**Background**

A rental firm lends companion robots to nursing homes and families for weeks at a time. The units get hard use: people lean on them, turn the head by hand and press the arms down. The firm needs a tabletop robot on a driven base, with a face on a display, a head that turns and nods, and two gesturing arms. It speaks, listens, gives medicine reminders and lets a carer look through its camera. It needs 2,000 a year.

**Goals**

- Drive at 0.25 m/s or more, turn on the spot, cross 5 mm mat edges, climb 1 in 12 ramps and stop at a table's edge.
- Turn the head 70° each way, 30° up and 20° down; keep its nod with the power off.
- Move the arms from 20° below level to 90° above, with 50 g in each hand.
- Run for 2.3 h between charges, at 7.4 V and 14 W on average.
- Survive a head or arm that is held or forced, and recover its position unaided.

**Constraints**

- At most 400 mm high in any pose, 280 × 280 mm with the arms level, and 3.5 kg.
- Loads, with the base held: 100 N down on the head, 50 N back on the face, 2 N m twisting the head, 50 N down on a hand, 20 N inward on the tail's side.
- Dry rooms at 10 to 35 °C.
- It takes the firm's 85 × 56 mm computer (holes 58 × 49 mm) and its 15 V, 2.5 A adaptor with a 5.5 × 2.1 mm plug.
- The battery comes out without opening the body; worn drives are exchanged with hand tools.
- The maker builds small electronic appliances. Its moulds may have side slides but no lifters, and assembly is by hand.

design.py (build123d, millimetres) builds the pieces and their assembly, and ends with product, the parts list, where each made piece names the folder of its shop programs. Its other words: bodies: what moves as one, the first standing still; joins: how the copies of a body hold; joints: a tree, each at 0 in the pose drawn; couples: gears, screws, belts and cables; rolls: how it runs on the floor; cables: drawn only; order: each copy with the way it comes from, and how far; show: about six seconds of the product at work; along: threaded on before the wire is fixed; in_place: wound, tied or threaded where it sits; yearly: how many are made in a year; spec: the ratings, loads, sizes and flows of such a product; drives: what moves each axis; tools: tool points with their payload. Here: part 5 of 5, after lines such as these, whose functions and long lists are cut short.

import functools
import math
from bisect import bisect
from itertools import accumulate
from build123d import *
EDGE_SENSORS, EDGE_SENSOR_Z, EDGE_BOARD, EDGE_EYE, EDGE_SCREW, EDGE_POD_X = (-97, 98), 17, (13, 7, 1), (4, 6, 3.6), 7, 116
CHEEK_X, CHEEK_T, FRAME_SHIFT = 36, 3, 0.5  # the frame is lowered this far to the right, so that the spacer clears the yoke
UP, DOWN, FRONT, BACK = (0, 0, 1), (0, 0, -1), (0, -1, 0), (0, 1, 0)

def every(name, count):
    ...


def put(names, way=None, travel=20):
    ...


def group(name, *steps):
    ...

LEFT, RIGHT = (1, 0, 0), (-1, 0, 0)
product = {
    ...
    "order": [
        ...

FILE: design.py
        {"put": ["@head frame"], "path": [[-FRAME_SHIFT, 0, 0], [0, 0, 70]]}, put(["Trunnion bearing outer ring-1", "Trunnion bearing inner ring-1"], LEFT, 25), put("Trunnion retaining ring-1", LEFT),
        put("Brake plate-1", RIGHT), put("Brake spring-1", RIGHT), put("Brake stem-1", RIGHT, 30), put("Pivot screw-1", RIGHT, 40), put("Servo horn-1", LEFT, 25), put("Horn centre screw-1", LEFT),
        put("Tilt plunger-1", BACK), put("Tilt plunger-2", FRONT), {"put": ["Cable tie-2"], "in_place": "tied"},
        group("face", put("Face bezel-1"), put("Face window-1", FRONT), put("Camera-1", BACK, 25), put(every("Camera screw", 2), BACK), put(every("Infrared lamp", 2) + every("Microphone", 2), BACK)),
        group("front of head", put("Front head shell-1"), put("@face", FRONT, 40), put(every("Bezel screw", 2), BACK, 40)),
        put("@front of head", FRONT, 60), put(every("Face screw", 4)[:2], LEFT, 12), put(every("Face screw", 4)[2:], RIGHT, 12),
        group("back of head", put("Left rear head shell-1"), put("Right rear head shell-1", RIGHT), put("Left head trim-1", LEFT, 70), put("Right head trim-1", RIGHT, 70)),
        put("@back of head", BACK, 130), put(every("Rear shell screw", 4)[:2], LEFT), put(every("Rear shell screw", 4)[2:], RIGHT),
        put("Crown-1", UP, 50), put(every("Crown screw", 2), UP, 35), put("Left ear-1", LEFT), put("Right ear-1", RIGHT),
        put("Battery-1", DOWN, 30), put("Battery hatch-1", DOWN), put(every("Hatch screw", 2), DOWN),
    ],
    "show": [
        {"move": {"roll": 150, "head pan": -45}, "seconds": 1.5},
        {"move": {"head pan": 45, "head tilt": 20, "right shoulder": 15, "left shoulder": -40}, "seconds": 1.5},
        {"move": {"head pan": 0, "head tilt": -20, "right shoulder": -40, "left shoulder": 10}, "seconds": 1},
        {"move": {"right shoulder": -100, "left shoulder": -50}, "seconds": 1},
        {"move": {"head tilt": 10, "right shoulder": -45, "left shoulder": -105}, "seconds": 1},
        {"move": {"roll": 0, "head pan": 0, "head tilt": 0, "right shoulder": 0, "left shoulder": 0}, "seconds": 1.5},
    ],
    "spec": {
        "grams": 2700,
        "size": [None, None, 350], "volts": 7.4, "watts": 14, "run_hours": 2.3,
        # A hand that leans on the head, pushes at the face, turns the head or presses an arm down; furniture that the tail brushes until the tracks slide
        "loads": [{"on": "Crown-1", "newtons": 100, "way": list(DOWN)}, {"on": "Face window-1", "newtons": 50, "way": list(BACK)}, {"joint": "head pan", "newton_metres": 2},
                  {"on": "Left hand-1", "newtons": 50, "way": list(DOWN)}, {"on": "Left rim-1", "newtons": 20, "way": list(RIGHT), "at": [EDGE_POD_X, EDGE_SENSORS[1], EDGE_SENSOR_Z + EDGE_SCREW]}],
    },
}
